Subject: Powered exoskeleton for load carriers

We supply carrying equipment to warehouses and rescue services. Their people lift and carry packs that tire them long before the shift ends. We want a powered lower limb exoskeleton, worn like a rucksack, to which we fit our own carriers. We expect to take 100 a year.

It must take 50 kg on the back and lead that weight to the ground, not through the wearer. Hips and knees should help with at least 45 N m continuously and 107 N m for short efforts, at up to 300° per second. Squatting needs 90° at the hip and 100° at the knee; stepping aside needs 20° of outward leg swing. Our carriers use six M5 screws, in two columns 90 mm apart and three rows 42 mm apart.

Several people share one machine. It should suit hips 350 to 410 mm wide, and adjust by at least 100 mm in leg length and 50 mm in back length, without exchanging parts. It should weigh no more than 20 kg without its stand, and pass an 800 mm doorway with the legs hanging down.

The supply is 36 V, like our other equipment. One battery should last 3 hours at an average of 100 W, and be changed without tools. A stop control must work without software, and the wearer must be able to walk on if the power fails.

Use is indoors, on dusty floors and between racks, so cables must not snag. For showrooms, each machine needs a free-standing stand that holds it upright with nobody inside.

---

**What the load asks of the frame**

The payload is 500 N. With the machine's own 18 kg, one leg carries about 680 N when the other is lifted (500 + 18 × 9.81, static).

The load plate's rear face is 267 mm behind the hip axis, so the payload's moment about the hips is at least 500 × 0.267 = 133 N m with the trunk upright. A deep pack adds to this. The drives can share that moment with the wearer, while the weight itself needs a stiff path to the floor.

**Choosing the layout**

| Question | Chosen | Alternative | Why it loses |
|---|---|---|---|
| Load path | Rigid legs beside the wearer | Soft suit with pulling cables | The 50 kg would stay on the wearer's legs |
| Motor position | Parallel to the joint, with a belt | On the joint's axis | A 30 mm deep motor replaces a 12 mm pulley: each side grows by 18 mm |
| Belt ratio | 24 to 30 teeth | 1 to 1 | 0.6 N m × 100 × 70% = 42 N m, under the 45 asked |
| Width setting | Sliding, keyed cross tubes | A set of fixed tubes | Parts would have to be exchanged |

The parallel motors lie in members that are needed anyway: the 216 mm arm from hip to back frame, and the thigh. Ankles and side swing stay passive and follow the wearer. Only belt, harness and shoes hold the person.

**One drive for four joints**

A 60 mm frameless motor gives 0.6 N m. The belt and a size 20 strain wave set of 100 to 1 make 125 to 1.

| Quantity | Needed | Available |
|---|---|---|
| Continuous torque | 45 N m | 0.6 × 125 × 70% = 52 N m |
| Short torque | 107 N m | 107 N m, the reducer's limit |
| Speed | 300°/s | 360°/s |
| Motor at 360°/s | 60 × 125 = 7,500 rpm | 9,000 rpm unloaded |
| Reducer input at 360°/s | 60 × 100 = 6,000 rpm | 6,500 rpm |

At 107 N m the motor gives 107 / (125 × 0.7) = 1.22 N m, against its peak of 1.6. A crossed roller bearing of 60 × 76 × 8 mm surrounds the reducer's cup, which keeps the drum short. Three dowels and nine M3 screws carry the torque from the hub to the fork or knee output.

**From the plate to the floor**

The load plate is screwed to the pelvic block and tied twice more to the spine. Cross tubes of 25 mm slide in a 30 mm sleeve. The hip is 221 mm ahead of them, so one leg can twist its tube with 680 × 0.221 = 150 N m. If the drive's peak adds to it, that is 257 N m. Two keys at a radius of 11 mm then take 11.7 kN each, or about 260 MPa on 2.25 × 20 mm of flank. This calls for 7075 in tube and sleeve.

The thigh hangs on a 12 mm pin, whose fork allows 15° inward and 25° outward.

The shank telescopes. At its longest, the knee's 107 N m leaves 96 N m where the upper tube enters its socket. On a 25 × 1.5 mm tube, with a section modulus of 614 mm³, that is 156 MPa. A dog-point screw in one of eleven holes, 13 mm apart, carries the leg's load: 680 N on its 3.5 mm dog is 71 MPa. A collet takes out the play.

A rod end beside the heel, rated at 14 kN, leads the load into a 4 mm sole plate. The plates for heel and toe are separate, so that the shoe bends.

**Making a hundred a year**

This volume suits bar, billet and sheet, with no moulds or forging dies.

| Pieces | Material | Process | What it asks of the shape |
|---|---|---|---|
| Hip housings, forks, thigh housings and links, knee outputs | 7075 | Milled | Rounded pocket corners, access from few sides |
| Pelvic, spine and control blocks, thigh trays and lids | 6061 | Milled | The same |
| Cross tubes, output hubs, motor shafts | 7075 | Turned, then milled or drilled | Concentric seats |
| Motor cans and shields, input carriers, spacers | 6061 | Turned, then milled or drilled | Concentric seats |
| Shank tubes, cross sleeve | 7075 | Sawn, drilled; sleeve also milled, upper shank tube ground | Stock diameters |
| Load, shoulder and sole plates | 7075 | Laser cut; load plate also milled, heel plate drilled | Flat profiles |
| Input shafts, hinge pins | Stainless 303 | Turned, then milled | Flats and keyways milled afterwards |
| Hip hoods, belly covers, sensor boxes | Tough resin | Printed | Walls that need no mould draft |
| Battery case and cap | PC-ABS V0 | Printed | Hooks drawn in the layers' plane |
| Soles and padding | Rubber, foam | Cut | Flat layers, bonded |
| Belt and straps | Fabric | Cut and sewn | Webbing widths that suit the buckles |

Motors, reducers, bearings, belts, pulleys, rod ends, buckles, plungers, connectors and the battery pack are bought.

**Power, stop and wires**

The 36 V, 10 Ah pack holds 360 Wh, or 3.6 hours at 100 W. Its case hangs on two wings under the control box. Pull one plunger, slide the case 94 mm to the right, and it is free.

The latching stop button cuts the supply of every gate driver directly. A braking resistor then loads the motors, so that they damp a fall, but weakly: at 360°/s and 30 V its 4.7 ohms give 30² / 4.7 / 6.28 / 0.7 = 44 N m over all joints. Each knee needs a damper that slows a loaded squat without power, yet lets a free leg swing; its force and place are to be worked out. There are no holding brakes, because they would lock the wearer's legs when the power fails.

A sleeved loom runs from the control box to each hip, with slack for the width setting. The next one passes through the hip's hollow axis and down inside the thigh. The foot lead passes through the knee's axis and coils inside the shank, so that the tubes can telescope. It comes out only at the ankle.

**Building and servicing it**

1. Build the back frame and hook it on the stand.
2. Build the motors as cartridges, then fit output bearings and reducers into their housings.
3. Add motors, drive boards and belts, then the idlers, which tension the belts, and the encoders.
4. Slide in the hip modules. Build the legs and feet, and pin them on.
5. Plug in the looms and close the covers.
6. Add the battery, belt and harness.

Belts, boards and encoders are reached from outside, under screwed covers. The stand's hook takes the load plate, and a knob secures it. The feet rest on a board of 1,050 × 1,050 mm.

**Check against the brief**

| Target | Verdict |
|---|---|
| 50 kg led to the ground | On two legs the static stresses above stay within 260 MPa, against about 500 MPa at which 7075-T6 yields; fatigue at the sleeve's key slots and the shank's holes is to be worked out, and walking shocks to be tested. Missed on one leg: the side swing is free, so the wearer must balance up to 500 × 0.264 = 132 N m sideways from the payload alone. The hinge's inward stop must move nearer upright to take this, yet let the foot come under the load, since the ankle rolls freely and can't hold it; the stop's angle and the ankle's share are to be worked out |
| 45 and 107 N m, 300°/s | Each met alone by the parts' ratings: 52 and 107 N m, 360°/s; the motor's heat at 52 N m in its closed housing is to be worked out. Missed together: 45 N m at 300°/s takes 45 × 5.24 / 0.7 = 337 W, and a drive may draw 7 A × 36 V = 252 W continuously; 107 N m takes 107 × 5.24 / 0.7 = 801 W, against 14 A × 36 V = 504 W for 2 s. Both limits must rise, with fuses, looms and battery, and the motor's speed at the short torque is to be tested |
| Hip 90°, knee 100° | Met: 111° and 112° |
| Outward swing 20° | Met: 25° |
| Carrier screws | Met: six M5 press nuts on the given pattern |
| Hips 350 to 410 mm | Met: 318 to 458 mm clear between the hip joints |
| Leg adjustment 100 mm | Met: 130 mm between end holes |
| Back adjustment 50 mm | Met: 60 mm |
| 20 kg | 18 kg estimated, without the knee dampers, the larger battery and any larger drives; to be weighed with them |
| 800 mm doorway | About 705 mm over the knees at the widest setting, legs 3° out, without the knee dampers and any larger drives; to be measured with them |
| 36 V, 3 hours at 100 W | Met by a new pack: 3.6 hours. Aged to 83% of its capacity it gives just 3, so the larger battery must allow for ageing |
| Battery change without tools | Met |
| Stop without software | Met in the circuit, missed in the button's place: it is behind the waist, so it must move to the belt's front, sunk in a collar so that a crate held to the belly can't press it. Its mount on the cloth and its lead are to be worked out, and its reach is to be tested |
| Walking without power | No brake locks the joints, but the braking resistor damps them, as will the knee dampers; the effort of walking against both and of turning the reducers backwards is to be tested, and under load the wearer must then hold the knees too |
| No snagging cables | Missed: the waist looms and a loop at each ankle are outside, and a short length of loom behind each side-swing hinge is open. Sewn covers with slack must enclose them all, and the stop button's new lead along the belt; their cut, which must follow the width setting and the stride, is to be worked out |
| Dusty floors | Not shown: seven sound holes of 2.5 mm lead into the control box, the control box's floor and the drives' covers have no gaskets, and the loom's way into each hip's hollow axis is open. The holes need a membrane, floor and covers gaskets, and that way a bush, then a test in dust |
| Stand | Met: a visitor's push is taken as 100 N at the top of the raised spine, 1.61 m up. A board of 532 × 650 mm would tip sideways at 26.8 × 9.81 × 0.275 / 1.61 = 45 N, and sooner forward, with its front feet almost under the hips. The board of 1,050 × 1,050 mm is centred under machine and stand, whose common centre of mass lies about 120 mm behind the hips by the pieces' masses. Its feet are 475 mm from there to each side, so it tips at 39.1 × 9.81 × 0.475 / 1.61 = 113 N |
| 100 a year | Processes suit it; not costed |

The main weakness is assistance under full load. The hips need at least 133 N m together with the trunk upright, against 104 rated and 214 peak. In a squat or on one leg, a knee is expected to work above its rating and near its peak; its torque through a loaded squat is to be worked out, and its drive sized to that. The wearer leans forward or bears the rest. The ankle also has no pitch stops: it turns until shank and foot meet, so the wearer's own ankle sets the limit. Stops at the heel bracket must act first, at angles to be worked out.

These changes aren't in the model that follows yet. All of them hold up its release. Can your people lean forward under full load, or must the hip drives grow?

design.py (build123d, millimetres) builds the pieces and their assembly, and ends with product, the parts list, where each made piece names the folder of its shop programs. Part 1 of 4:

FILE: design.py
"""Powered lower limb exoskeleton with driven hips and knees, on its display stand. It faces -x; side -1 is its left, +1 its right."""

import math
from collections import defaultdict

from build123d import *


HIP_Y = 228  # middle of the trunk to the inner face of a hip housing
WIDTH_RANGE = (-48, 22)  # 320 to 460 between the hips
ARM, ARM_SLOPE, END_PITCH = 216, 45, 68  # hip axis to end plate, and on to the cross tube
HINGE_DROP, HINGE_OUT = 83, 14  # side-swing pin, from the hip
THIGH, TONGUE_Z = 272, -6  # side-swing pin, from the knee
SHANK, TUBE_Z, SHANK_RANGE, SHANK_STEP, INDEX_Z = 568, -19, (-124, 13), 13, 333
BALL_IN, ANKLE_H = 18, 83  # ankle ball: inside the shank's axis, above the ground
HIP_BEND, SWING, KNEE_BEND = 17, 3, 49
HIP_HALF, SWING_IN, SWING_OUT, KNEE_MID, KNEE_HALF = 66, 15, 25, 54, 58  # travel
ANKLE_PITCH = (-130, 75)  # the foot turns freely until the shank meets it; the wearer's ankle uses a third of this

# Joint drive, the same at hips and knees: z runs outward from the housing's inner face, x toward the motor
RATIO, TEETH_MOTOR, TEETH_INPUT, BELT_PITCH, BELT_W = 100, 24, 30, 3, 9
RATED, PEAK, SPEED = 52, 107, 360  # 0.6 N m x 125 x 70%; the reducer's peak, at 26 A; 7500 of the motor's 9000 rpm
HIP_MOTOR, KNEE_MOTOR = 160, 205
ROLLER_D, ROLLER_OD, ROLLER_W, SHIM = 60, 76, 8, 0.3
ROLLER_JOURNAL, ROLLER_SEAT, OUTPUT_BORE = ROLLER_D + 0.02, ROLLER_OD - 0.02, ROLLER_D + 0.06
SEAT_6800, SEAT_6801, END_PLAY = 19.01, 21.01, 0.2  # H7 seats, in which standing rings slide; the k5 journals are at nominal size
TURNING_SEAT, STUB_D = 18.99, 9.99  # M7 and g6, where the outer ring turns
SPLINE_D, SPLINE_Z, SPLINE_W, CUP_Z, HUB_Z = 70, 18.3, 7.5, -3, -11
CARRIER_Z, CARRIER_TOP, TOWER_D, TOWER_TOP = SPLINE_Z + SPLINE_W, 30.5, 53, 51
BOSS_TOP, WASHER_TOP, STUB_Z, UPPER_Z, PULLEY_Z, MAGNET_Z = 0, 2, 7.5, 31, 37.5, 50.5
BELT_Z, WAVE_SET_Z, SHAFT_D, FLAT = PULLEY_Z + 6, 28.2, 12, 5.6
INPUT_KEY, MOTOR_KEY, WAVE_KEY_Z = (2, 10, 4.8), (4, 10, 3.5), 24.8  # DIN 6885 A: width, length, floor; the hollow shaft takes the smaller
PILLAR_D, PILLAR_TOP, MAGNET_D, MAGNET_TOP = 5.6, 53, 16, 55.5
CAN_D, CAN_Z, STACK_Z, STACK, LEADS_Z, SHIELD_Z, SHIELD_TOP = 70, 3, 10.5, 12, 23.5, 29, 33
IDLER, IDLER_D, THROW = (-27, 10), 21, 3
CABLE_TUBE = (7, 0.5, -3, 54)  # diameter, wall, from, to
PCB, SPACER = 1.6, 3.5
BOARD_X, BOARD_SIZE = 89, (68, 48)

# Plugs, from pin 1 on
POWER_PINS, BUS_PINS, MOTOR_PINS, THERMISTOR_PINS = ["GND", "+36V"], ["LOGIC", "CANH", "CANL"], ["U", "V", "W"], ["NTC", "GND"]
BATTERY_PINS, STOP_PINS, BRAKE_PINS = ["GND", "BATTERY"], ["FUSED", "LOGIC"], ["SWITCHED", "BRAKE"]
MODE_PINS, SERVICE_PINS = ["MODE", "GND", "RING"], ["GND", "CANH", "CANL"]
ENCODER_PINS, FOOT_PINS, FILM_PINS = ["+3V3", "GND", "SCK", "MISO", "MOSI", "CS"], ["+3V3", "GND", "HEEL", "TOE"], ["+3V3", "HEEL_CELL", "TOE_CELL"]

# Hip module
HIP_DRUM, HIP_DRUM_TOP, ARM_W, CASE_TOP, NOSE, HIP_FLOOR = 90, 37, 76, 58, 74, 3
COVER_TOP, HOOD_TOP, PLATE_Z, PLATE_TOP = 66, 68, 78, 86
FORK_Z, FORK_W, FORK_GAP, CHEEK_RECESS = -18, 60, 28.2, 1.5
LEDGE_EDGE, LEDGE_FACE, STOP_LEVER = 8, -10, 21  # the ledge between the fork's cheeks, from the pin
STOP_R, STOP_HALF, STOP_FLOOR = 39, 5, -9.5  # the hip's stop lug and its groove
REAR_DRUM, RIB_X = 82, 84
BELLY_Z, BELLY_SCREWS, BELLY_WAY, BELLY_GLAND = (12, 52), [(90, 32), (186, 32)], (112, 32), (158, 60)
BELLY_NOTCH = 54  # from here on, the rear screw's counterbore is open to the back
BACK_POCKET_TOP = 47
HIP_ROOM = [(49, 23, 8.5), (60, 29, 8.5), (94, 29, 8.5), (102, 35, 8.5), (112, 35, 8.5), (122, 27, 6), (133, 35, 8.5), (HIP_MOTOR, 35)]

# Thigh
KNEE_DRUM, KNEE_DRUM_TOP, BOX_W, BOX_X, STEP_X, STEP_Z, BOX_END, RING_D = 97, 34, 64, 49, 62, 12, 183, 76
FLANK_END, LINK_Z, TRAY_Z, LINK_W, TONGUE_W = 100, -16, -9, 66, 26
TRAY_NOSE, NOSE_RELIEF = 48, 0.3  # the housing seats on the tray's walls alone, and clears its nose
LID_TOP, CONE_TOP, KNEE_CAP_TOP, MOTOR_CAP_TOP = 70, 57, 67, 64
LARGE_CAP_D, SMALL_CAP_D = 42, 32
STRIP_CAPS = {80: LARGE_CAP_D, 121: SMALL_CAP_D, 162: SMALL_CAP_D, 203: LARGE_CAP_D}
CAP_SEAT, LOOM_INLET, LOOM_FLOOR, LOOM_RISER = 12, (226, 234), -12, (134, 10)
SOCKET_D, SOCKET_END, OUTPUT_FACE, RIB_Z = 31, 62, -27, -34.5

# Shank: z runs down from the knee's axis. Tubes: diameter, wall, from, to
UPPER_TUBE, LOWER_TUBE = (25, 1.5, 33, 327), (20, 2, 280, 524)
TUBE_SEAT, SOCKET_KEEPER, COLLAR_KEEPER, LEAD_EXIT = UPPER_TUBE[0] - 0.05, 47, 316, 537

# Foot: x from the ankle, y outward from it
OUTSOLE_T, SOLE_T, PLATE_T, INSOLE_T, FOOT_MID, EYE_LEAN, EYE_SEAT = 2, 7, 4, 2, -85, 30, 43
TREAD = SOLE_T + PLATE_T
BRACKET_SCREWS, BRACKET_NOSE, SENSOR_BOX, GASKET_GAP = [(-12, 0), (22, 0)], 13, (12, 40), 1.4
TOE_BINDING, INSTEP_BINDING, HEEL_BINDING = (-115, 50, 56), (-45, 46, 25), (23, 46, 25)  # straps under the plates: x, half span, width
BOX_SCREWS, FOOT_BOARD_SCREWS, BOX_H, BOX_GLAND = [(x, y) for x in (-49, 49) for y in (-19, 19)], [(-20, 0), (20, 0)], 41, -34

# Back frame: from the middle of the cross tube
SLEEVE, CROSS_D, CROSS_BORE, CROSS_END, FLANGE_Z, CLAMP_Z, GUIDE_Z = (30, 2.4, -234, 234), 25, 14, -120, 72, (-24, 16), -6
COAT_PLAY = 0.07
KEY_W, KEY_L, KEY_Z, KEY_FLOOR = 5, 25, -11.5, 9.7  # DIN 6885 A
BLOCK_FRONT, BLOCK_REAR, BLOCK_LOW, BLOCK_TOP, BLOCK_W, SPINE_BLOCK_TOP = -38, 43, -28, 50, 100, 110
SPINE_X, SPINE_TUBE, SPINE_SLIDER, PLUNGER_Z, SPINE_RANGE, SPINE_STEP = -10, (30, 2.4, 25, 254), (25, 2, 120, 480), 198, (-45, 15), 15
SHOULDER_BOLTS, SHOULDER_SLOT, BUTTON, BRACKET_Z, SIDE_SCREW = (335, 430), 436, (-17, 82), 231, (-4, 42)
CONTROL_FRONT, CONTROL_LOW, CONTROL_HALF, LOOM_GLAND, STOP_WAY, MODE_WAY, BRAKE_WAY = -33, -77, 72, (0, -60), (-23, -32), (-25, 27.5), (-22, 36)
SERVICE, GRILLE, RESISTOR = (45, -56), (-36, -54), (5, 32)
FLOOR_Z, RAIL, RAIL_HALF, CATCH, DOCK = CONTROL_LOW - 2.5, 4, 45, (28, 82.1), (21, -52, -88.5)  # the battery's mount
BATTERY_LOW, BATTERY_TOP, BATTERY_HALF, CASE_WALL, CEMENT, CHARGE = -175, FLOOR_Z - 0.3, 80, 3, 0.1, (-14, -90.4)
STRAP_Y, STRAP_X = 44, -122
DECK, BOARD_T, POST_X, POST_W, POST_TOP, POLE = 40, 24, 94, 40, 72, (28, 1.5, -40, 382)
STAND_BOLTS, STAND_KNOB, HOOK_Z, HOOK_LIP = (14, 32), -16, 52, 10

PITCH = {2.5: 0.45, 3: 0.5, 4: 0.7, 5: 0.8, 6: 1, 8: 1.25, 10: 1.5}
CLEAR = {2.5: 2.9, 3: 3.4, 4: 4.5, 5: 5.5, 6: 6.6, 8: 9}
COUNTERBORE = {2.5: 5.3, 3: 6.2, 4: 7.6, 5: 9.5}
SLIP_HOLE, DOWEL_POSITION = {4: 4.03, 6: 6.03}, 0.02  # a dowel is pressed into one piece and slides into the other
CUT = Mode.SUBTRACT
ACROSS = Plane.XZ  # sketched in x and z; depths run toward -y
ALONG = Plane.YZ  # sketched in y and z; depths run along x
CENTRE = [(0, 0)]


def polar(r, angle, x=0, y=0):
    return (x + r * math.cos(math.radians(angle)), y + r * math.sin(math.radians(angle)))


def circle_of(pcd, count, start=0, x=0):
    return [polar(pcd / 2, start + 360 * k / count, x) for k in range(count)]


def grid(xs, ys):
    return [(x, y) for x in xs for y in ys]


# Screw patterns
RETAINER_SCREWS, SPLINE_SCREWS, CUP_SCREWS = circle_of(83, 10, 18), circle_of(62, 12, 15), circle_of(24, 8, 22.5)
OUTPUT_SCREWS, OUTPUT_DOWELS = [polar(18, a) for a in range(-120, 121, 30)], circle_of(46, 3, 15)
TOWER_SCREWS, ENCODER_SCREWS = ([polar(23.5, a) for a in angles] for angles in ((90, 180, 270), (120, 240)))
CAN_SCREWS, SHIELD_SCREWS = circle_of(35, 4, 45), circle_of(65, 4, 22.5)
BOARD_SCREWS = grid((-30, 30), (-20, 20))
COVER_SCREWS, DISC_SCREWS = grid((NOSE, 122, 186), (-32.5, 32.5)), circle_of(71, 6, 30)
SPACER_SCREWS, FLANGE_SCREWS = circle_of(38, 8, 22.5), circle_of(42, 8, 22.5)
SPACER_PCD = 49
SPACER_DOWELS, FLANGE_DOWELS = circle_of(SPACER_PCD, 2, 90), circle_of(39, 2, 90)
END_DOWELS = circle_of(SPACER_PCD, 4, ARM_SLOPE) + [(END_PITCH + x, y) for x, y in FLANGE_DOWELS]  # for either side
LINK_SCREWS = grid((70, 96, 124, 166), (-28.5, 28.5))
LID_SCREWS, NECK_SCREWS = grid((56, 138), (-27.8, 27.8)), grid([164], (-27.8, 27.8))
RING_SCREWS, LUG_SCREWS = ([polar(34, a, KNEE_MOTOR) for a in angles] for angles in (range(-110, 111, 44), (-154, 154)))
CLAMP_SCREWS = [(23, -12), (23, 9)]
SPINE_BLOCK_SCREWS, CONTROL_SCREWS = grid((-32, 6), (-14, 14)), grid((-24, 34), (-13, 13))
LOAD_SCREWS, LUMBAR_SCREWS = grid((-32, 32), (-17, 9)), grid((-13, 13), (-10, 30))
MAIN_X, MAIN_SIZE, MAIN_SCREWS, FLOOR_SCREWS = 5, (62, 112), grid((-26, 26), (-51, 51)), grid((-28, 38), (-68, 68))
TOP_SCREWS, LOAD_NUTS = grid((-18, 18), [BRACKET_Z]), grid((-45, 45), (168, 210, 252)) + grid((-18, 18), [103])
SLEEVE_DOWELS, RESISTOR_SCREWS, DOCK_SCREWS = (-8, 8), grid((-14.5, 14.5), [0]), grid((-10, 10), [-9])
POST_SCREWS, SOUND_HOLES = grid((-15, 15), (-15, 15)), [GRILLE, *(polar(6, a, *GRILLE) for a in range(0, 360, 60))]


# Sketches and features

def disc(d, places=CENTRE):
    with BuildSketch() as sketch:
        with Locations(*places):
            Circle(d / 2)
    return sketch.sketch


def corner(before, at, after):
    """A rounded corner (x, y, radius): where its arc starts, its middle, where it ends, and the angle that it turns through."""
    a, p, b = (Vector(*v[:2]) for v in (before, at, after))
    r, u, v = at[2] if len(at) > 2 else 0, (p - a).normalized(), (b - p).normalized()
    turn = math.atan2(u.cross(v).Z, u.dot(v))
    lead = r * abs(math.tan(turn / 2))
    return p - u * lead, p + (v - u).normalized() * (r / math.cos(turn / 2) - r) if r else None, p + v * lead, math.degrees(turn)


def outline(points):
    """A polygon; a third number rounds that corner."""
    arcs = [corner(points[k - 1], p, points[(k + 1) % len(points)]) for k, p in enumerate(points)]
    with BuildSketch() as sketch:
        with BuildLine():
            for k, (start, middle, end, _) in enumerate(arcs):
                if (start - arcs[k - 1][2]).length > 1e-6:
                    Line(arcs[k - 1][2], start)
                if middle is not None:
                    ThreePointArc(start, middle, end)
        make_face()
    return sketch.sketch


def rect(x0, x1, y0, y1, r=0, grow=0):
    return outline([(x, y, r + grow) for x, y in ((x0 - grow, y0 - grow), (x1 + grow, y0 - grow), (x1 + grow, y1 + grow), (x0 - grow, y1 + grow))])


def hexagon(af):
    return outline([polar(af / math.sqrt(3), a) for a in range(0, 360, 60)])


def oblong(x0, d0, x1, d1):
    """Two circles on the x axis and their tangents."""
    lean = math.degrees(math.acos((d0 - d1) / 2 / (x1 - x0)))
    with BuildSketch() as sketch:
        with BuildLine():
            near = ThreePointArc(polar(d0 / 2, lean, x0), (x0 - d0 / 2, 0), polar(d0 / 2, -lean, x0))
            far = ThreePointArc(polar(d1 / 2, -lean, x1), (x1 + d1 / 2, 0), polar(d1 / 2, lean, x1))
            Line(near @ 1, far @ 0)
            Line(far @ 1, near @ 0)
        make_face()
    return sketch.sketch


def blended(shape, r):
    """The sketch with all its sharp corners rounded."""
    def sharp(vertex, edges):
        ways = [e.tangent_at(t) for e in edges for t in (0, 1) if (e.position_at(t) - Vector(vertex)).length < 1e-4]
        return len(ways) == 2 and abs(ways[0].dot(ways[1])) < 0.999

    with BuildSketch() as sketch:
        add(shape)
        fillet([v for v in sketch.vertices() if sharp(v, sketch.edges())], r)
    return sketch.sketch


def both_sides(points):
    """The upper half of an outline, and its mirror image below the x axis."""
    return [*points, *((p[0], -p[1], *p[2:]) for p in reversed(points))]


def shifted(points, x=0, y=0):
    return [(p[0] + x, p[1] + y, *p[2:]) for p in points]


def pad(sketch, z0, z1, plane=Plane.XY, mode=Mode.ADD):
    extrude(plane.offset(z0) * sketch, z1 - z0, dir=plane.z_dir, mode=mode)


def pocket(sketch, z0, z1, plane=Plane.XY):
    pad(sketch, z0, z1, plane, CUT)


def turned(profile, plane=Plane.XY, mode=Mode.ADD):
    """Revolves (diameter, z) about the plane's z axis."""
    revolve(plane.location * (Plane.XZ * outline([(p[0] / 2, *p[1:]) for p in profile])), Axis(plane.origin, plane.z_dir), mode=mode)


def drilled(places, d, z0, z1, plane=Plane.XY):
    pocket(disc(d, places), z0, z1, plane)


def tapped(places, m, mouth, end, plane=Plane.XY):
    """Blind threads; the tap drill goes three pitches further."""
    drilled(places, m, mouth, end, plane)
    drilled(places, m - PITCH[m], end, end + math.copysign(3 * PITCH[m], end - mouth), plane)


def reamed(places, d, mouth, end):
    """Blind dowel holes; the drill goes a little further."""
    drilled(places, d, mouth, end)
    drilled(places, round(d) - 0.25, end, end + math.copysign(0.6, end - mouth))


def counterbored(places, m, mouth, seat, end, plane=Plane.XY):
    drilled(places, COUNTERBORE[m], mouth, seat, plane)
    drilled(places, CLEAR[m], seat, end, plane)


def countersunk(places, m, mouth, end):
    """For ISO 10642 heads."""
    foot = mouth + math.copysign(1.12 * m - CLEAR[m] / 2, end - mouth)
    for place in places:
        turned([(0, mouth), (2.24 * m, mouth), (CLEAR[m], foot), (CLEAR[m], end), (0, end)], Plane(Vector(*place)), CUT)


def lead_in(place, d, mouth, inward, plane=Plane.XY):
    turned([(0, mouth), (d + 0.8, mouth), (d, mouth + 0.4 * inward), (0, mouth + 0.4 * inward)], Plane(plane.location * Pos(*place)), CUT)


def bevel(builder, z, size):
    """Chamfers the rim of the faces at that height."""
    chamfer([e for f in builder.faces().filter_by(Plane.XY) if abs(f.center().Z - z) < 1e-4 for e in f.outer_wire().edges()], size)


def lathed(profile):
    with BuildPart() as piece:
        turned(profile)
    return piece.part


def ring(bore, d, z0, z1):
    return [(bore, z0), (d, z0), (d, z1), (bore, z1)]


def tube(d, wall, z0, z1):
    return ring(d - 2 * wall, d, z0, z1)


def plate(sketch, thickness):
    with BuildPart() as piece:
        pad(sketch, 0, thickness)
    return piece.part


def course(points, aside=0):
    """The lines and arcs of an open path with rounded corners, moved to its left by aside."""
    arcs = [corner(*points[k - 1:k + 2]) for k in range(1, len(points) - 1)]
    ends = [Vector(*points[0]), *(p for a in arcs for p in (a[0], a[2])), Vector(*points[-1])]
    edges = [Edge.make_three_point_arc(*arcs[k // 2][:3]) if k % 2 else Edge.make_line(ends[k], ends[k + 1]) for k in range(len(ends) - 1)]
    moved = [[e.position_at(t) + Vector(0, 0, aside).cross(e.tangent_at(t)) for t in (0, 0.5, 1)] for e in edges]
    return [Edge.make_three_point_arc(*p) if k % 2 else Edge.make_line(p[0], p[2]) for k, p in enumerate(moved)]


def beside(points, by):
    """The corners of a path that runs so far to the left of this one."""
    ways = [(Vector(*b[:2]) - Vector(*a[:2])).normalized() for a, b in zip(points, points[1:])]
    moved = []
    for p, u, v in zip(points, ways[:1] + ways, ways + ways[-1:]):
        at = Vector(*p[:2]) + Vector(0, 0, by).cross(u + v) / (1 + u.dot(v))
        moved.append((at.X, at.Y, *(r - by * math.copysign(1, u.cross(v).Z) for r in p[2:])))
    return moved


def strap(points, thickness, width, aside=0):
    """Webbing or padding along a path in the xy plane, centred on z = 0."""
    left, right = course(points, aside + thickness / 2), course(points, aside - thickness / 2)
    with BuildPart() as piece:
        with BuildSketch():
            with BuildLine():
                add(left + right)
                Line(left[0] @ 0, right[0] @ 0)
                Line(left[-1] @ 1, right[-1] @ 1)
            make_face()
        extrude(amount=width / 2, both=True)
    return piece.part


def hem(rows, s):
    """Lower and upper edge of a panel at s along it; rows (s, lower, upper) are joined by eased lines."""
    def straight(at, k):
        a, b = next(((a, b) for a, b in zip(rows, rows[1:]) if at <= b[0]), rows[-2:])
        return a[k] + (b[k] - a[k]) * (at - a[0]) / (b[0] - a[0])

    return [sum(straight(abs(s + step), k) for step in range(-15, 16)) / 31 for k in (1, 2)]


def panel(points, aside, thickness, rows, zero):
    """A shaped cloth panel standing along a path; its rows count from that share of its length."""
    edges, sections, skin = course(points, aside), [], []
    s = -zero * sum(e.length for e in edges)
    for edge in edges:
        count = max(6, round(edge.length / 5))
        for k in range(count + 1):
            at, out = edge.position_at(k / count), Vector(0, 0, thickness / 2).cross(edge.tangent_at(k / count))
            low, high = (Vector(0, 0, z) for z in hem(rows, s + edge.length * k / count))
            sections.append([at - out + low, at + out + low, at + out + high, at - out + high])
        rails = [Edge.make_spline(list(corners), parameters=list(range(count + 1))) for corners in zip(*sections[-count - 1:])]
        skin += [Face.make_surface_from_curves(rails[k - 1], rails[k]) for k in range(4)]
        s += edge.length
    add(Solid(Shell(skin + [Face(Wire.make_polygon(sections[k])) for k in (0, -1)])).fix())


# Joint drive: made pieces

OUTPUT_HUB = [(12, HUB_Z), (ROLLER_D - 1, HUB_Z), (ROLLER_JOURNAL, HUB_Z + 0.5), (ROLLER_JOURNAL, ROLLER_W + SHIM), (64, ROLLER_W + SHIM), (64, 10.3), (53, 10.3), (53, CUP_Z), (17, CUP_Z), (16, CUP_Z - 0.5), (16, -6.5), (12, -6.5)]
CUP_WASHER = [(7.1, -6), (15, -6), (15.98, -5.5), (15.98, BOSS_TOP), (32, BOSS_TOP), (32, WASHER_TOP), (12.5, WASHER_TOP), (12.5, STUB_Z), (STUB_D, STUB_Z), (STUB_D, 12.2), (9.4, 12.5), (7.1, 12.5)]
INPUT_SHAFT = [(19.6, STUB_Z), (23, STUB_Z), (23, SPLINE_Z), (SHAFT_D, SPLINE_Z), (SHAFT_D, 49), (11, 49.5), (8, 49.5), (8, 13.5), (17, 13.5), (17, STUB_Z + 5), (TURNING_SEAT, STUB_Z + 5), (TURNING_SEAT, STUB_Z + 0.3)]
TOWER = [(TOWER_D, PILLAR_TOP), (41, PILLAR_TOP), (41, 37), (18.5, 37), (18.5, UPPER_Z + 5 + END_PLAY), (SEAT_6801, UPPER_Z + 5 + END_PLAY)]
INPUT_CARRIER = [(52, CARRIER_Z), (69.4, CARRIER_Z), (69.97, 26.1), (69.97, 27.2), (67.6, 27.2), (67.6, 29.2), (69.97, 29.2), (69.97, CARRIER_TOP), (TOWER_D, CARRIER_TOP), *TOWER, (SEAT_6801, 31.3), (23, 30.3), (23, 26.8), (52, 26.8)]
MOTOR_SHIELD = [(22, 28), (56, 28), (58, 27), (59, 27), (60, 27.5), (60, SHIELD_Z), (CAN_D, SHIELD_Z), (CAN_D, 32.5), (69, SHIELD_TOP), (TOWER_D, SHIELD_TOP), *TOWER, (SEAT_6801, 28.5)]
MOTOR_CAN = [(0, 0.5), (23, 0.5), (23.96, 1), (23.96, CAN_Z), (CAN_D, CAN_Z), (CAN_D, SHIELD_Z), (60.6, SHIELD_Z), (60.05, 28.7), (60.05, STACK_Z), (58, STACK_Z), (58, 5), (42, 5), (42, 8.5), (19.6, 8.5), (SEAT_6800, 8.2), (SEAT_6800, 3.5), (17, 3.5), (17, 2.5), (0, 2.5)]
MOTOR_SHAFT = [(0, 3.5), (9.4, 3.5), (10, 3.8), (10, 8.5), (12.5, 8.5), (12.5, 11.5), (32, 11.5), (32.97, 12), (32.97, 23.5), (36, 23.5), (36, 25), (14.5, 25), (14.5, UPPER_Z), (SHAFT_D, UPPER_Z), (SHAFT_D, MAGNET_Z - 0.3), (11.4, MAGNET_Z), (9.95, MAGNET_Z), (9.95, MAGNET_TOP - 0.3), (9.4, MAGNET_TOP), (0, MAGNET_TOP)]
IDLER_BUSH = [(0, SHIELD_TOP), (14.5, SHIELD_TOP), (14.5, BELT_Z - 5), (12, BELT_Z - 5), (12, BELT_Z + 4.7), (11.4, BELT_Z + 5), (0, BELT_Z + 5)]
BELL_MOUTH = [(7.05, 50), (9.95, 50), (9.95, MAGNET_TOP), (15, MAGNET_TOP), (15, 57.5, 1), (5.9, 57.5, 3.4), (5.9, CABLE_TUBE[3]), (7.05, CABLE_TUBE[3])]


def make_output_hub():
    with BuildPart() as hub:
        turned(OUTPUT_HUB)
        drilled(CUP_SCREWS, 5, HUB_Z, CUP_Z)
        drilled(OUTPUT_SCREWS, 3, HUB_Z, CUP_Z)
        drilled(OUTPUT_DOWELS, 4, HUB_Z, CUP_Z)
    return hub.part


def make_cup_washer():
    """Clamps and centres the flexspline, no wider than its boss, and carries the input shaft's inner bearing and the cable tube."""
    with BuildPart() as washer:
        turned(CUP_WASHER)
        drilled(CUP_SCREWS, CLEAR[5], BOSS_TOP, WASHER_TOP)
    return washer.part


def make_cable_tube():
    return lathed(tube(*CABLE_TUBE))


def make_bell_mouth():
    """Leads the wires into the cable tube over a slippery radius, and carries the joint's magnet."""
    return lathed(BELL_MOUTH)


def make_inner_shim():
    """Both shims are picked in steps of 0.05, so that their ring of the roller bearing is nipped by 0.02 to 0.07."""
    return plate(disc(65) - disc(ROLLER_D + 0.2), SHIM)


def make_outer_shim():
    return plate(disc(ROLLER_OD - 0.2) - disc(71), SHIM)


def shaft_flat(z):
    """For a set screw, which only keeps a hub from sliding."""
    pocket(rect(FLAT, 8, -5, 5), z - 2.6, z + 2.6)


def keyway(key, z):
    width, length, floor = key
    pocket(guide_slot(width, length, z, play=-0.02), floor, SHAFT_D / 2, ACROSS)


def tower_top(way):
    """The encoder board's seat, with three pillars that centre the board and stand through it."""
    pocket(disc(TOWER_D + 1) - disc(PILLAR_D, [(way * x, y) for x, y in TOWER_SCREWS]), TOWER_TOP, PILLAR_TOP)
    tapped([(way * x, y) for x, y in ENCODER_SCREWS], 2.5, TOWER_TOP, TOWER_TOP - 7.5)


def make_input_shaft():
    with BuildPart() as shaft:
        turned(INPUT_SHAFT)
        shaft_flat(WAVE_SET_Z)
        shaft_flat(BELT_Z)
        keyway(INPUT_KEY, WAVE_KEY_Z)
        keyway(INPUT_KEY, BELT_Z - 0.5)
    return shaft.part


def make_input_carrier():
    """Closes the reducer; its tower is open toward the belt and bears the encoder board."""
    with BuildPart() as carrier:
        turned(INPUT_CARRIER)
        tower_top(1)
        pocket(rect(7, 40, -30, 30), 37, TOWER_TOP)
        drilled(circle_of(32.4, 8), 8, 29, 37)
        drilled(SPLINE_SCREWS, CLEAR[3], CARRIER_Z, CARRIER_TOP)
        tapped(TOWER_SCREWS, 2.5, PILLAR_TOP, TOWER_TOP - 7.5)
    return carrier.part


def make_motor_can():
    with BuildPart() as can:
        turned(MOTOR_CAN)
        drilled(CAN_SCREWS, 3, CAN_Z, 8.5)
        tapped(SHIELD_SCREWS, 2.5, SHIELD_Z, SHIELD_Z - 7)
        drilled([(0, LEADS_Z)], 9, -36, -28, ALONG)  # way out for the leads
    return can.part


def make_motor_shield():
    with BuildPart() as shield:
        turned(MOTOR_SHIELD)
        tower_top(-1)
        pocket(rect(-40, -7, -30, 30), 37, TOWER_TOP)
        pocket(rect(-40, -13, -30, 30), SHIELD_TOP, 37)
        drilled([polar(16.2, a) for a in range(-108, 109, 36)], 8, 27, 37)
        drilled(SHIELD_SCREWS, CLEAR[2.5], SHIELD_Z, SHIELD_TOP)
        drilled(shifted([IDLER], THROW), 3, 27, SHIELD_TOP)
    return shield.part


def make_motor_shaft():
    with BuildPart() as shaft:
        turned(MOTOR_SHAFT)
        drilled(circle_of(23, 8), 7.5, 11.5, 25)
        shaft_flat(BELT_Z)
        keyway(MOTOR_KEY, BELT_Z - 0.5)
    return shaft.part


def make_idler_bush():
    """Turned about its screw with a hexagon key, it sets the belt's path from 1.2 under the belt's length to 3 over."""
    with BuildPart() as bush:
        turned(IDLER_BUSH)
        drilled([(THROW, 0)], 3.2, SHIELD_TOP, BELT_Z + 5)
        pocket(Pos(-THROW, 0) * hexagon(3), SHIELD_TOP, BELT_Z + 5)
    return bush.part


def make_drive_board():
    w, h = BOARD_SIZE
    return plate(rect(-w / 2, w / 2, -h / 2, h / 2, 5) - disc(2.7, BOARD_SCREWS), PCB)


def make_encoder_board():
    notches = [Rot(0, 0, math.degrees(math.atan2(y, x))) * oblong(math.hypot(x, y), PILLAR_D + 0.2, TOWER_D, PILLAR_D + 0.2) for x, y in TOWER_SCREWS]
    return plate(disc(TOWER_D) - disc(MAGNET_D + 1.2) - disc(2.7, ENCODER_SCREWS) - notches, PCB)


def drive_seats(top):
    """Seats of the crossed roller bearing and of the size 20 circular spline in a drum."""
    turned([(0, 0), (ROLLER_SEAT + 0.8, 0), (ROLLER_SEAT, 0.4), (ROLLER_SEAT, ROLLER_W + SHIM), (71, ROLLER_W + SHIM), (71, 11), (54, 11), (54, SPLINE_Z), (SPLINE_D, SPLINE_Z), (SPLINE_D, top - 1), (SPLINE_D + 2, top), (0, top)], mode=CUT)
    drilled(SPLINE_SCREWS, 3, 11, SPLINE_Z)
    tapped(RETAINER_SCREWS, 3, 0, 6.5)


def motor_seat(x):
    drilled([(x, 0)], 24, 0, CAN_Z)
    countersunk(shifted(CAN_SCREWS, x), 3, 0, CAN_Z)


# Hip module

def back_pocket(grow=0):
    """The hollow behind the motor, which saves weight."""
    return blended(disc(REAR_DRUM - 6 + 2 * grow, [(ARM, 0)]) & rect(198 - grow, 300, -50, 50), 8.5 + grow)


def hip_housing(side):
    under = Plane.XZ.offset(-side * ARM_W / 2)
    swellings = disc(REAR_DRUM, [(ARM, 0)]) + disc(20, [(RIB_X, side * (8.5 - ARM_W / 2))])
    with BuildPart() as housing:
        pad(blended(blended(disc(HIP_DRUM) + oblong(0, ARM_W, ARM, ARM_W), 30) + swellings, 8.5), 0, HIP_DRUM_TOP)
        pad(blended(oblong(NOSE + 1, ARM_W, ARM, ARM_W) + swellings, 8.5), HIP_DRUM_TOP, CASE_TOP)
        bevel(housing, CASE_TOP, 1)
        drive_seats(HIP_DRUM_TOP)
        pocket(outline(both_sides(HIP_ROOM)) + disc(CAN_D + 1, [(HIP_MOTOR, 0)]), HIP_FLOOR, CASE_TOP)  # board and motor
        pocket(rect(30, 70, -20.5, 20.5), HIP_DRUM_TOP, CASE_TOP)  # belt
        drilled([polar(38.8, a) for a in range(45, 316, 10)], 5, 12, HIP_DRUM_TOP)  # save weight
        motor_seat(HIP_MOTOR)
        drilled(shifted(BOARD_SCREWS, BOARD_X), 2.5, 0, HIP_FLOOR)
        pocket(back_pocket(), 0, BACK_POCKET_TOP)
        pocket(back_pocket(1.4), 0, 1)
        tapped(COVER_SCREWS, 2.5, CASE_TOP, CASE_TOP - 7)
        tapped(shifted(SPACER_SCREWS, ARM), 4, CASE_TOP, CASE_TOP - 7.2)
        drilled([(ARM, 0)], 22, BACK_POCKET_TOP, CASE_TOP)
        drilled(shifted(SPACER_DOWELS, ARM), SLIP_HOLE[6], BACK_POCKET_TOP, CASE_TOP)
        tapped(BELLY_SCREWS, 3, 0, side * 6, under)
        drilled([BELLY_WAY], 13, 0, side * 10, under)
    return housing.part


def make_left_hip_housing():
    return hip_housing(-1)


def make_right_hip_housing():
    return hip_housing(1)


def make_hip_back_lid():
    return plate(back_pocket(1.1), 1)


def make_hip_cover():
    with BuildPart() as cover:
        pad(oblong(NOSE + 1, ARM_W - 2, ARM, ARM_W - 2), CASE_TOP, COVER_TOP)
        bevel(cover, COVER_TOP, 3)
        pocket(disc(66.6, [(ARM, 0)]) + rect(193, 260, -40, 40), CASE_TOP, COVER_TOP)
        pocket(rect(48, 178, -27, 27, 20) + rect(30, 60, -10, 10), CASE_TOP, COVER_TOP - 2.5)
        drilled([(NOSE - 2, 0)], CAP_SEAT, CASE_TOP, COVER_TOP)
        counterbored(COVER_SCREWS, 2.5, COVER_TOP, CASE_TOP + 3, CASE_TOP)
    return cover.part


def cap_profile(d):
    return [(0, -2.4), (CAP_SEAT - 0.8, -2.4), (CAP_SEAT - 0.1, -2), (CAP_SEAT - 0.1, 0), (d, 0), (d, 1.9), (d - 1.2, 2.5), (0, 2.5)]


LARGE_CAP, SMALL_CAP = cap_profile(LARGE_CAP_D), cap_profile(SMALL_CAP_D)


def cap_screws(d, x=0):
    return circle_of(d - 9, 3, 60, x)


def strip_cap(d):
    with BuildPart() as cap:
        turned(cap_profile(d))
        countersunk(cap_screws(d), 2.5, 2.5, 0)
    return cap.part


def make_hip_cap():
    return lathed(LARGE_CAP)


def make_large_cap():
    return strip_cap(LARGE_CAP_D)


def make_small_cap():
    return strip_cap(SMALL_CAP_D)


def make_name_plate():
    return plate(rect(-22, 22, -9, 9, 1.5), 1)


def make_hip_hood():
    with BuildPart() as hood:
        turned([(0, HIP_DRUM_TOP), (83, HIP_DRUM_TOP), (83, 46, 8), (68, 54, 6), (66, HOOD_TOP, 2), (0, HOOD_TOP)])
        loft([Pos(0, 0, HIP_DRUM_TOP) * rect(0, 55, -37, 37), Pos(0, 0, 65) * rect(0, 55, -27, 27)])
        turned([(0, HIP_DRUM_TOP), (78, HIP_DRUM_TOP), (78, 44.5, 5), (63.4, 52.4, 8), (61.6, HOOD_TOP - 2), (0, HOOD_TOP - 2)], mode=CUT)
        pocket(rect(0, 60, -23, 23), HIP_DRUM_TOP, 63)
        drilled([(NOSE + 1, 0)], ARM_W + 0.6, HIP_DRUM_TOP, CASE_TOP + 0.3)
        drilled([(NOSE + 1, 0)], ARM_W - 1.4, CASE_TOP, HOOD_TOP)
        pad(disc(8.5, TOWER_SCREWS), PILLAR_TOP, HOOD_TOP - 1)
        counterbored(TOWER_SCREWS, 2.5, HOOD_TOP, 61, TOWER_TOP)
    return hood.part


BELLY = [(70, 38), (108, 66, 50), (146, 82, 40), (182, 79, 12), (197, 38)]
BELLY_ROOM = [(97, 37), (97, 54, 3), (109, 63, 40), (146.5, 79, 37), (179, 76, 9), (179, 37)]


def belly_cover(side):
    """Takes in the leg loom under the hip housing."""
    (low, high), (x, z), half = BELLY_Z, BELLY_SCREWS[1], COUNTERBORE[3] / 2
    with BuildPart() as cover:
        pad(outline(BELLY), low, high)
        fillet([e for e in cover.edges().filter_by(Plane.XY) if e.center().Y > 39], 3)
        pocket(rect(60, 76, 30, 50), low, high)
        pocket(outline(BELLY_ROOM), low + 3, high - 2.5)
        counterbored(BELLY_SCREWS, 3, -90, -43, -38, ACROSS)
        pocket(rect(x, 200, BELLY_NOTCH, 90), z - half, z + half)
        drilled([BELLY_GLAND], 12.3, low, low + 3)
        if side < 0:
            mirror(about=Plane.XZ, mode=Mode.REPLACE)
    return cover.part


def make_left_belly_cover():
    return belly_cover(-1)


def make_right_belly_cover():
    return belly_cover(1)


def stop_arc(half, width):
    with BuildSketch() as sketch:
        SlotArc(Edge.make_three_point_arc(*(polar(STOP_R, a) for a in (-half, 0, half))), width)
    return sketch.sketch


def make_hip_retainer():
    """Clamps the bearing's outer ring; its lug runs in the fork's closed groove, out of a finger's reach."""
    with BuildPart() as retainer:
        pad(disc(HIP_DRUM) - disc(70), -3, 0)
        pad(stop_arc(STOP_HALF, 7), STOP_FLOOR + 0.5, -3)
        countersunk(RETAINER_SCREWS, 3, -3, 0)
    return retainer.part


def output_seat(face):
    """Where a fork or knee output goes over the hub and clamps the bearing's inner ring."""
    drilled(CENTRE, OUTPUT_BORE, HUB_Z, 0)
    lead_in((0, 0), OUTPUT_BORE, 0, -1)
    counterbored(OUTPUT_SCREWS, 3, face, -14.5, HUB_Z)
    reamed(OUTPUT_DOWELS, SLIP_HOLE[4], HUB_Z, HUB_Z - 5.3)


def make_hip_fork():
    pin, gap = (-HINGE_DROP, HINGE_OUT), FORK_GAP / 2
    ledge = HINGE_OUT + LEDGE_FACE
    with BuildPart() as fork:
        pad(outline([(-56, FORK_Z), (-64, FORK_Z), polar(11, 225, *pin), polar(11, 0, *pin), (11 - HINGE_DROP, ledge, 6.5), (-56, ledge)]) + disc(22, [pin]), -FORK_W / 2, FORK_W / 2, ACROSS)
        pad(disc(HIP_DRUM) + rect(-60, 0, -FORK_W / 2, FORK_W / 2), FORK_Z, -3.5)
        fillet([e for e in fork.edges().filter_by(Axis.Z) if -40 < e.center().X < -30], 20)
        pad(disc(66), -3.5, 0)
        pocket(stop_arc(HIP_HALF + STOP_HALF - math.degrees(0.5 / STOP_R), 8), STOP_FLOOR, -3.5)
        pocket(rect(-110, LEDGE_EDGE - HINGE_DROP, -gap, gap), FORK_Z, 30)
        pocket(rect(-110, -56, -gap, gap), ledge, 30)
        pocket(rect(-110, -58, -gap, gap, 4.5), FORK_Z, HINGE_OUT - STOP_LEVER)  # window for the loom
        for way in (-1, 1):
            pocket(Pos(*pin) * Rot(0, 0, -50) * oblong(0, 18, 31, 9), way * (FORK_W / 2 - CHEEK_RECESS), way * FORK_W / 2, ACROSS)
        drilled([pin], 14, -FORK_W / 2, FORK_W / 2, ACROSS)
        output_seat(FORK_Z)
        drilled([polar(STOP_R, a) for a in range(-135, 136, 15) if (a - 30) % 60 and abs(a) != 75], 7.5, FORK_Z + 2, -3.5)  # save weight
        pocket(oblong(-64, 9, 0, 9), FORK_Z, -12.5)  # the loom's channel
        pocket(oblong(-8, 9, 0, 9), FORK_Z, HUB_Z)
        tapped(DISC_SCREWS, 2.5, FORK_Z, FORK_Z + 6)
    return fork.part


PIN_END = FORK_W / 2 - CHEEK_RECESS + 0.2
HINGE_PIN = [(0, -PIN_END - 2), (15, -PIN_END - 2), (16, -PIN_END - 1.5), (16, -PIN_END), (11.98, -PIN_END), (11.98, PIN_END - 0.5), (11, PIN_END), (0, PIN_END)]


def make_hinge_pin():
    """Captive between its head and the washer on its other end; it turns with the thigh."""
    with BuildPart() as pin:
        turned(HINGE_PIN)
        shaft_flat(0)
        tapped(CENTRE, 5, PIN_END, PIN_END - 12.5)
    return pin.part


def make_fork_disc():
    return plate(blended(disc(79) + rect(-50, 0, -10, 10), 3) - disc(CLEAR[2.5], DISC_SCREWS), 1.5)


HIP_SPACER = [(16, CASE_TOP - 4), (21, CASE_TOP - 4), (21.96, CASE_TOP - 3.5), (21.96, CASE_TOP), (66, CASE_TOP), (66, 70), (62, 70), (62, 72), (66, 72), (66, PLATE_Z), (21.96, PLATE_Z), (21.96, PLATE_Z + 2.5), (21, PLATE_Z + 3), (16, PLATE_Z + 3)]
CROSS_TUBE = [(CROSS_BORE, CROSS_END + 0.87), (CROSS_BORE + 1, CROSS_END), (CROSS_D - 2, CROSS_END), (CROSS_D, CROSS_END + 1), (CROSS_D, FLANGE_Z, 2.5), (52, FLANGE_Z),
              (52, PLATE_Z), (22 - COAT_PLAY, PLATE_Z), (22 - COAT_PLAY, PLATE_Z + 2.5), (21, PLATE_Z + 3), (CROSS_BORE, PLATE_Z + 3)]


def make_hip_spacer():
    with BuildPart() as spacer:
        turned(HIP_SPACER)
        drilled(SPACER_SCREWS, CLEAR[4], CASE_TOP, PLATE_Z)
        drilled(SPACER_DOWELS, 6, CASE_TOP, PLATE_Z)
        drilled([polar(24, a) for a in range(0, 360, 45) if a % 180 != 90], 12, CASE_TOP, PLATE_Z)  # save weight
    return spacer.part


def make_end_plate():
    bosses = [(0, 0), (END_PITCH, 0)]
    with BuildPart() as end:
        pad(oblong(0, 66, END_PITCH, 54), PLATE_Z, PLATE_TOP)
        bevel(end, PLATE_TOP, 1)
        pad(disc(22, bosses[:1]) + disc(26, bosses[1:]), PLATE_TOP, PLATE_TOP + 3)
        bevel(end, PLATE_TOP + 3, 1)
        for way in (-1, 1):
            pocket(outline([(17, way * 27, 2.6), (55, way * 24, 2.6), (37, way * 1, 2.6)]), PLATE_TOP - 2, PLATE_TOP)
        for place, d in zip(bosses, (22, 26)):
            pocket(disc(d + 3.4, [place]) - disc(d, [place]), PLATE_TOP - 0.6, PLATE_TOP)
        drilled(bosses, 22, PLATE_Z, PLATE_Z + 4)
        reamed(END_DOWELS, SLIP_HOLE[6], PLATE_Z, PLATE_Z + 6.2)
        counterbored(SPACER_SCREWS, 4, PLATE_TOP, PLATE_Z + 4, PLATE_Z)
        counterbored(shifted(FLANGE_SCREWS, END_PITCH), 3, PLATE_TOP, PLATE_Z + 4.5, PLATE_Z)
    return end.part


def guide_slot(width, length, z, travel=(0, 0), play=0.06):
    """The slot in a tube for a key or screw at z."""
    return rect(-width / 2, width / 2, z - travel[1] - length / 2, z - travel[0] + length / 2, width / 2, play / 2)


def make_cross_tube():
    """Coated with PTFE, it slides in the sleeve on two keys, which carry the leg's torque."""
    with BuildPart() as cross:
        turned(CROSS_TUBE)
        drilled(FLANGE_SCREWS, 3, FLANGE_Z, PLATE_Z)
        drilled(FLANGE_DOWELS, 6, FLANGE_Z, PLATE_Z)
        for way in (-1, 1):
            pocket(guide_slot(KEY_W, KEY_L, KEY_Z, (WIDTH_RANGE[0] - 1, -CROSS_END)), way * KEY_FLOOR, way * 15, ALONG)
        pocket(guide_slot(6, 6, GUIDE_Z, WIDTH_RANGE), KEY_FLOOR, 15, ACROSS)  # ends the travel
    return cross.part


def make_width_clamp():
    """A slit collar on the sleeve and the sliding tube; it holds the width and covers the keys."""
    with BuildPart() as clamp:
        pad(outline([(-18, -22.3, 12), (10, -22.3, 8), (30, -10, 3), (30, 10, 3), (8, 18, 14), (-18, 18, 17)]), *CLAMP_Z)
        drilled(CENTRE, SLEEVE[0], CLAMP_Z[0], SLEEVE[3] - HIP_Y)
        drilled(CENTRE, CROSS_D + COAT_PLAY, *CLAMP_Z)
        lead_in((0, 0), SLEEVE[0], CLAMP_Z[0], 1)
        lead_in((0, 0), CROSS_D + COAT_PLAY, CLAMP_Z[1], -1)
        pocket(rect(17.5, 40, -30, -10), *CLAMP_Z)
        pocket(rect(0, 40, -0.75, 0.75), *CLAMP_Z)
        drilled(CLAMP_SCREWS, CLEAR[5], 0, 10, ACROSS)
        drilled(CLAMP_SCREWS, 5, -20, 0, ACROSS)
        drilled([(0, GUIDE_Z)], 6, 10, 23, ACROSS)
    return clamp.part


# Thigh

def make_thigh_housing():
    half = BOX_W / 2
    with BuildPart() as housing:
        pad(disc(KNEE_DRUM) + outline(both_sides([polar(KNEE_DRUM / 2, 80), (FLANK_END, half)])), 0, KNEE_DRUM_TOP)
        pocket(rect(STEP_X, BOX_END, -50, 50), 0, STEP_Z)
        pocket(rect(TRAY_NOSE - NOSE_RELIEF, STEP_X, -50, 50), 0, NOSE_RELIEF)
        pad(blended(outline(both_sides([(BOX_X, half, 5), (KNEE_MOTOR, half)])) + disc(RING_D, [(KNEE_MOTOR, 0)]), 10), STEP_Z, CASE_TOP)
        pocket(rect(BOX_END, 250, -50, 50), STEP_Z, 30)
        drive_seats(KNEE_DRUM_TOP)
        pocket(rect(53, KNEE_MOTOR, -25, 25, 8.5) + disc(61, [(KNEE_MOTOR, 0)]), 0, CASE_TOP)  # board and motor
        pocket(rect(61, 133, -29.5, 29.5, 8.5) + rect(142, 160, -29.5, 29.5, 8.5), 33, CASE_TOP)
        drilled([polar(40, a) for a in range(48, 313, 12)], 6.5, 12, KNEE_DRUM_TOP)  # save weight
        drilled([(KNEE_MOTOR, 0)], CAN_D + 0.3, STEP_Z, 37)
        pocket(rect(40, 70, -19.5, 19.5), KNEE_DRUM_TOP, CASE_TOP)  # belt
        tapped(LINK_SCREWS, 3, STEP_Z, STEP_Z + 7.5)
        tapped(LID_SCREWS + NECK_SCREWS + RING_SCREWS, 2.5, CASE_TOP, CASE_TOP - 7)
    return housing.part


def make_thigh_tray():
    """The black middle layer of the thigh: it bears motor and drive board, and the loom runs under its floor."""
    half = BOX_W / 2
    plan = blended(outline(both_sides([(TRAY_NOSE, half, 14), (KNEE_MOTOR, half)])) + disc(CAN_D, [(KNEE_MOTOR, 0)]), 10)
    with BuildPart() as tray:
        pad(plan, TRAY_Z, CAN_Z)
        pocket(rect(KNEE_MOTOR, 250, -TONGUE_W / 2 - 0.3, TONGUE_W / 2 + 0.3), TRAY_Z, -3)  # for the link's ribs
        pocket(rect(0, STEP_X + 0.2, -half, half) + rect(0, 170, -25, 25, 6.5), 0, CAN_Z)
        pad(rect(STEP_X + 0.2, BOX_END, -half, half) - rect(0, 200, -25, 25) - disc(CAN_D + 0.3, [(KNEE_MOTOR, 0)]), CAN_Z, STEP_Z)  # the walls close on the motor
        for (x0, _), (x1, _) in zip(LINK_SCREWS[::2], LINK_SCREWS[2::2]):
            pocket(rect(x0 + 3.5, x1 - 3.5, -29.5, 29.5, 6.5), 0, STEP_Z)
        pocket(rect(52, 226, -24, 24, 8.5), TRAY_Z, -3)
        drilled([(KNEE_MOTOR, 0)], 44, TRAY_Z, 0)
        motor_seat(KNEE_MOTOR)
        drilled([LOOM_RISER], 9, -3, 0)
        drilled(shifted(BOARD_SCREWS, BOARD_X), 2.5, TRAY_Z, 0)
        drilled(LINK_SCREWS, CLEAR[3], TRAY_Z, STEP_Z)
    return tray.part


def on_ledge(swing, *points):
    """Points of the fork, counted from the pin, as the thigh meets them when it has swung so far out."""
    return [polar(math.hypot(x, z), math.degrees(math.atan2(z, x)) + swing, THIGH, TONGUE_Z) for x, z in points]

def tongue():
    """Its nose lies on the face of the fork's ledge at the end of the swing outward, and its heel on the ledge's edge inward."""
    heel, throat = on_ledge(-SWING_IN, (LEDGE_EDGE, -STOP_LEVER), (LEDGE_EDGE, (LEDGE_FACE + LEDGE_EDGE * math.sin(math.radians(SWING_IN + SWING_OUT))) / math.cos(math.radians(SWING_IN + SWING_OUT))))
    nose = on_ledge(SWING_OUT, (STOP_LEVER, LEDGE_FACE), (STOP_LEVER, LEDGE_FACE + 3))
    return outline([(243, LINK_Z), (THIGH - 12, LINK_Z, 6.5), (heel[0] - 5, heel[1]), heel, (*throat, 6.5), *nose, (THIGH + 8, TONGUE_Z + 10, 10), (243, TONGUE_Z + 10)])


def make_thigh_link():
    """The inner strip, with the hinge's tongue at its top."""
    with BuildPart() as link:
        pad(tongue(), -TONGUE_W / 2, TONGUE_W / 2, ACROSS)
        pad(outline(both_sides([(47, LINK_W / 2, 20), (KNEE_MOTOR, LINK_W / 2)])) + disc(LINK_W, [(KNEE_MOTOR, 0)]) + rect(KNEE_MOTOR, 250, -TONGUE_W / 2, TONGUE_W / 2), LINK_Z, TRAY_Z)
        fillet([e for e in link.edges().filter_by(Axis.Z) if 230 < e.center().X < 240], 8.5)
        drilled([(THIGH, TONGUE_Z)], 12, -20, 20, ACROSS)
        pocket(rect(250, 290, -4.5, 4.5), -40, LINK_Z)  # the loom passes through the heel
        drilled([(THIGH, 0)], 4, LINK_Z, TONGUE_Z)
        pad(rect(211, 243, -TONGUE_W / 2, TONGUE_W / 2) - oblong(200, 9, LOOM_INLET[1], 9), TRAY_Z, -3.2)  # ribs under the neck
        pocket(oblong(LOOM_INLET[0], 9, LOOM_INLET[1], 9), LINK_Z, TRAY_Z)  # the loom's way in
        pocket(oblong(LOOM_INLET[0], 9, 258, 9), LINK_Z, LOOM_FLOOR)
        drilled(grid(STRIP_CAPS, [0]), CAP_SEAT, LINK_Z, TRAY_Z)
        tapped([p for x, d in STRIP_CAPS.items() for p in cap_screws(d, x)], 2.5, LINK_Z, LINK_Z + 4.5)
        counterbored(LINK_SCREWS, 3, LINK_Z, -12, TRAY_Z)
    return link.part


def make_thigh_lid():
    with BuildPart() as lid:
        pad(rect(BOX_X, 146, -BOX_W / 2, BOX_W / 2, 5), CASE_TOP, LID_TOP)
        bevel(lid, LID_TOP, 1.5)
        pad(rect(130, 182, -BOX_W / 2, BOX_W / 2) - disc(RING_D + 0.4, [(KNEE_MOTOR, 0)]), CASE_TOP, MOTOR_CAP_TOP - 1)
        pocket(rect(53, 142, -23, 23, 6.5), CASE_TOP, LID_TOP - 2)
        pocket(rect(40, 190, -12, 12), CASE_TOP, CASE_TOP + 3)
        pocket(rect(152, 155.5, -40, 40), MOTOR_CAP_TOP - 1.6, LID_TOP)
        for way in (-1, 1):
            pad(Pos(0, way * 16) * rect(158, 178, -4, 4, 2), CASE_TOP - 5, CASE_TOP)  # lugs under the motor cap
        drilled(LUG_SCREWS, 2.5, CASE_TOP - 5, CASE_TOP)
        counterbored(NECK_SCREWS, 2.5, LID_TOP, CASE_TOP + 2.5, CASE_TOP)
        counterbored(LID_SCREWS, 2.5, LID_TOP, CASE_TOP + 7, CASE_TOP)
    return lid.part


MOTOR_CAP = [(0, MOTOR_CAP_TOP - 2), (60, MOTOR_CAP_TOP - 2), (60, CASE_TOP), (RING_D, CASE_TOP), (RING_D, MOTOR_CAP_TOP - 1), (RING_D - 2, MOTOR_CAP_TOP), (0, MOTOR_CAP_TOP)]
KNEE_CONE = [(81, KNEE_DRUM_TOP + 0.1), (87, KNEE_DRUM_TOP + 0.1), (87, 38), (60, 54), (60, CONE_TOP), (38, CONE_TOP), (38, PILLAR_TOP), (55, PILLAR_TOP), (81, 36.6)]
KNEE_SKIRT = 84  # the ends of the retainer's skirt are the knee's stops
KNEE_RETAINER = [(70, -12), (77, -12), (KNEE_SKIRT, -7), (KNEE_SKIRT, -3), (HIP_DRUM + 2, -3), (HIP_DRUM + 2, 0), (70, 0)]
KNEE_BELL = [(66.1, -25), (68.6, -25), (68.6, -22), (88, -7.6), (88, -3.6), (85.6, -3.6), (85.6, -7), (68, -20.4), (66.1, -20.4)]


def make_motor_cap():
    with BuildPart() as cap:
        turned(MOTOR_CAP)
        counterbored(shifted(RING_SCREWS + LUG_SCREWS, -KNEE_MOTOR), 2.5, MOTOR_CAP_TOP, CASE_TOP + 3, CASE_TOP)
    return cap.part


def make_knee_cone():
    with BuildPart() as cone:
        turned(KNEE_CONE)
        pocket(rect(15, 60, -22.2, 22.2, 4.2), KNEE_DRUM_TOP, CONE_TOP)
        drilled(TOWER_SCREWS, CLEAR[2.5], PILLAR_TOP, CONE_TOP)
        drilled(ENCODER_SCREWS, 5.5, PILLAR_TOP, CONE_TOP)
    return cone.part


def make_knee_cap():
    """The round cap, and the bridge over the belt."""
    with BuildPart() as cap:
        pad(disc(56), CONE_TOP, KNEE_CAP_TOP)
        bevel(cap, KNEE_CAP_TOP, 1)
        pad(outline([(0, CONE_TOP), (BOX_X - 0.3, CONE_TOP), (BOX_X - 0.3, KNEE_CAP_TOP - 2, 7), (0, KNEE_CAP_TOP - 2)]), -22, 22, ACROSS)
        fillet([e for e in cap.edges().filter_by(Axis.Z) if 15 < e.center().X < 20], 4.2)
        pad(rect(20, BOX_X - 0.3, -22, 22), KNEE_DRUM_TOP + 0.3, CONE_TOP)
        pocket(rect(0, 60, -19, 19), KNEE_DRUM_TOP, CONE_TOP)
        pocket(disc(38), CONE_TOP, KNEE_CAP_TOP - 1.2)
        pocket(rect(0, 40, -17, 17, 6.5), CONE_TOP, KNEE_CAP_TOP - 3.2)
        counterbored(TOWER_SCREWS, 2.5, KNEE_CAP_TOP, 61, CONE_TOP)
    return cap.part


def make_knee_retainer():
    """Clamps the bearing's outer ring; the shank's socket swings in the gap of its skirt."""
    flank = [Rot(0, 0, way * KNEE_HALF) * rect(-60, 0, -SOCKET_D / 2, SOCKET_D / 2) for way in (-1, 1)]
    screws = circle_of(83, 10)
    with BuildPart() as retainer:
        turned(KNEE_RETAINER)
        pocket(outline([(0, 0), polar(60, 180 - KNEE_HALF), (-70, 0), polar(60, 180 + KNEE_HALF)]) + flank, -16, -3)
        drilled(screws, 8.4, -12, -3)  # room for the heads
        countersunk(screws, 3, -3, 0)
    return retainer.part


def make_knee_bell():
    """Turns with the shank, and keeps fingers and cloth from the knee's stops."""
    with BuildPart() as bell:
        turned(KNEE_BELL)
        pocket(rect(-60, 0, -17.3, 17.3), OUTPUT_FACE, 0)
    return bell.part


# Shank

def make_knee_output():
    with BuildPart() as output:
        pad(disc(66) + rect(-40, 0, -SOCKET_D / 2, SOCKET_D / 2), OUTPUT_FACE, -3.5)
        fillet([e for e in output.edges().filter_by(Axis.Z) if -32 < e.center().X < -25], 3.2)
        pad(disc(66), -3.5, 0)
        pad(outline(both_sides([(-40, SOCKET_D / 2), (-31, SOCKET_D / 2), (-21, 7.5, 8), (7.5, 7.5, 7.5)])), RIB_Z, OUTPUT_FACE)
        pad(disc(SOCKET_D - 1, [(0, TUBE_Z)]), -SOCKET_END, -40, ALONG)
        drilled([(0, TUBE_Z)], TUBE_SEAT, -SOCKET_END, -UPPER_TUBE[2], ALONG)
        lead_in((0, TUBE_Z), TUBE_SEAT, -SOCKET_END, 1, ALONG)
        drilled([(-SOCKET_KEEPER, 0)], 4, TUBE_Z, 0)
        output_seat(OUTPUT_FACE)
        pocket(oblong(-33, 9, 0, 9), RIB_Z, -16)  # the foot lead's channel
        pocket(oblong(-33, 11.5, 0, 11.5), RIB_Z, RIB_Z + 1)
        drilled(CENTRE, 7, -16, HUB_Z)
    return output.part


def make_channel_cover():
    return plate(oblong(-33, 11, 0, 11), 1)


COLLAR = [(TUBE_SEAT, 305.5), (25.6, 305), (29, 305), (30, 305.5), (30, 339), (26.5, 339), (26.5, 342), (28, 342), (28, 359.2), (26.4, 360), (20.2, 360), (20.2, UPPER_TUBE[3]), (TUBE_SEAT, UPPER_TUBE[3])]
COLLAR_NUT = [(28, 342), (32, 342), (34, 343), (34, 372), (28, 376), (20.6, 376), (20.6, 373), (22.6, 373), (25.4, 362.5), (26.9, 362.5), (26.9, 360.5), (28, 360.5)]
COLLET = [(20, 360), (25.8, 360), (25.8, 361), (23, 371.5), (20, 371.5)]
GUIDE_BUSH = [(16, 278), (20.6, 268), (21.8, 268), (21.8, UPPER_TUBE[3] - SHANK_RANGE[1]), (20.05, UPPER_TUBE[3] - SHANK_RANGE[1]), (20.05, LOWER_TUBE[2]), (16, LOWER_TUBE[2])]
ANKLE_FITTING = [(20.1, 500), (23, 500), (24, 500.5), (24, 524), (26, 525), (26, SHANK + 13, 11), (0, SHANK + 13), (0, 543), (14, 543), (14, LOWER_TUBE[3]), (20.1, LOWER_TUBE[3])]
INDEX_HOLES = [INDEX_Z - z for z in range(SHANK_RANGE[1], SHANK_RANGE[0], -SHANK_STEP)]


def make_upper_shank_tube():
    """Socket and collar are warmed and pressed on, and a keeper screw, bonded flush in each, stands in the tube's wall."""
    with BuildPart() as upper:
        turned(tube(*UPPER_TUBE))
        drilled([(0, SOCKET_KEEPER)], 4.1, 0, 20, ALONG)
        drilled([(0, COLLAR_KEEPER)], 4.1, -20, 20, ACROSS)
    return upper.part


def make_lower_shank_tube():
    with BuildPart() as lower:
        turned(tube(*LOWER_TUBE))
        drilled(grid([0], INDEX_HOLES), 3.6, 0, 20, ACROSS)  # at the back
    return lower.part


def make_shank_collar():
    """Its index screw carries the load on the leg."""
    with BuildPart() as collar:
        turned(COLLAR)
        drilled([(0, INDEX_Z)], 5, 0, 20, ACROSS)  # at the back
        drilled([(0, COLLAR_KEEPER)], 4, 0, 20, ACROSS)
    return collar.part


def make_collar_nut():
    """Runs on the collar's M28x1 thread, and closes the collet with its cone, which takes the play out of the shank."""
    return lathed(COLLAR_NUT)


def make_collet():
    with BuildPart() as collet:
        turned(COLLET)
        pocket(rect(0, 20, -0.75, 0.75), 350, 380)
    return collet.part


def make_guide_bush():
    return lathed(GUIDE_BUSH)
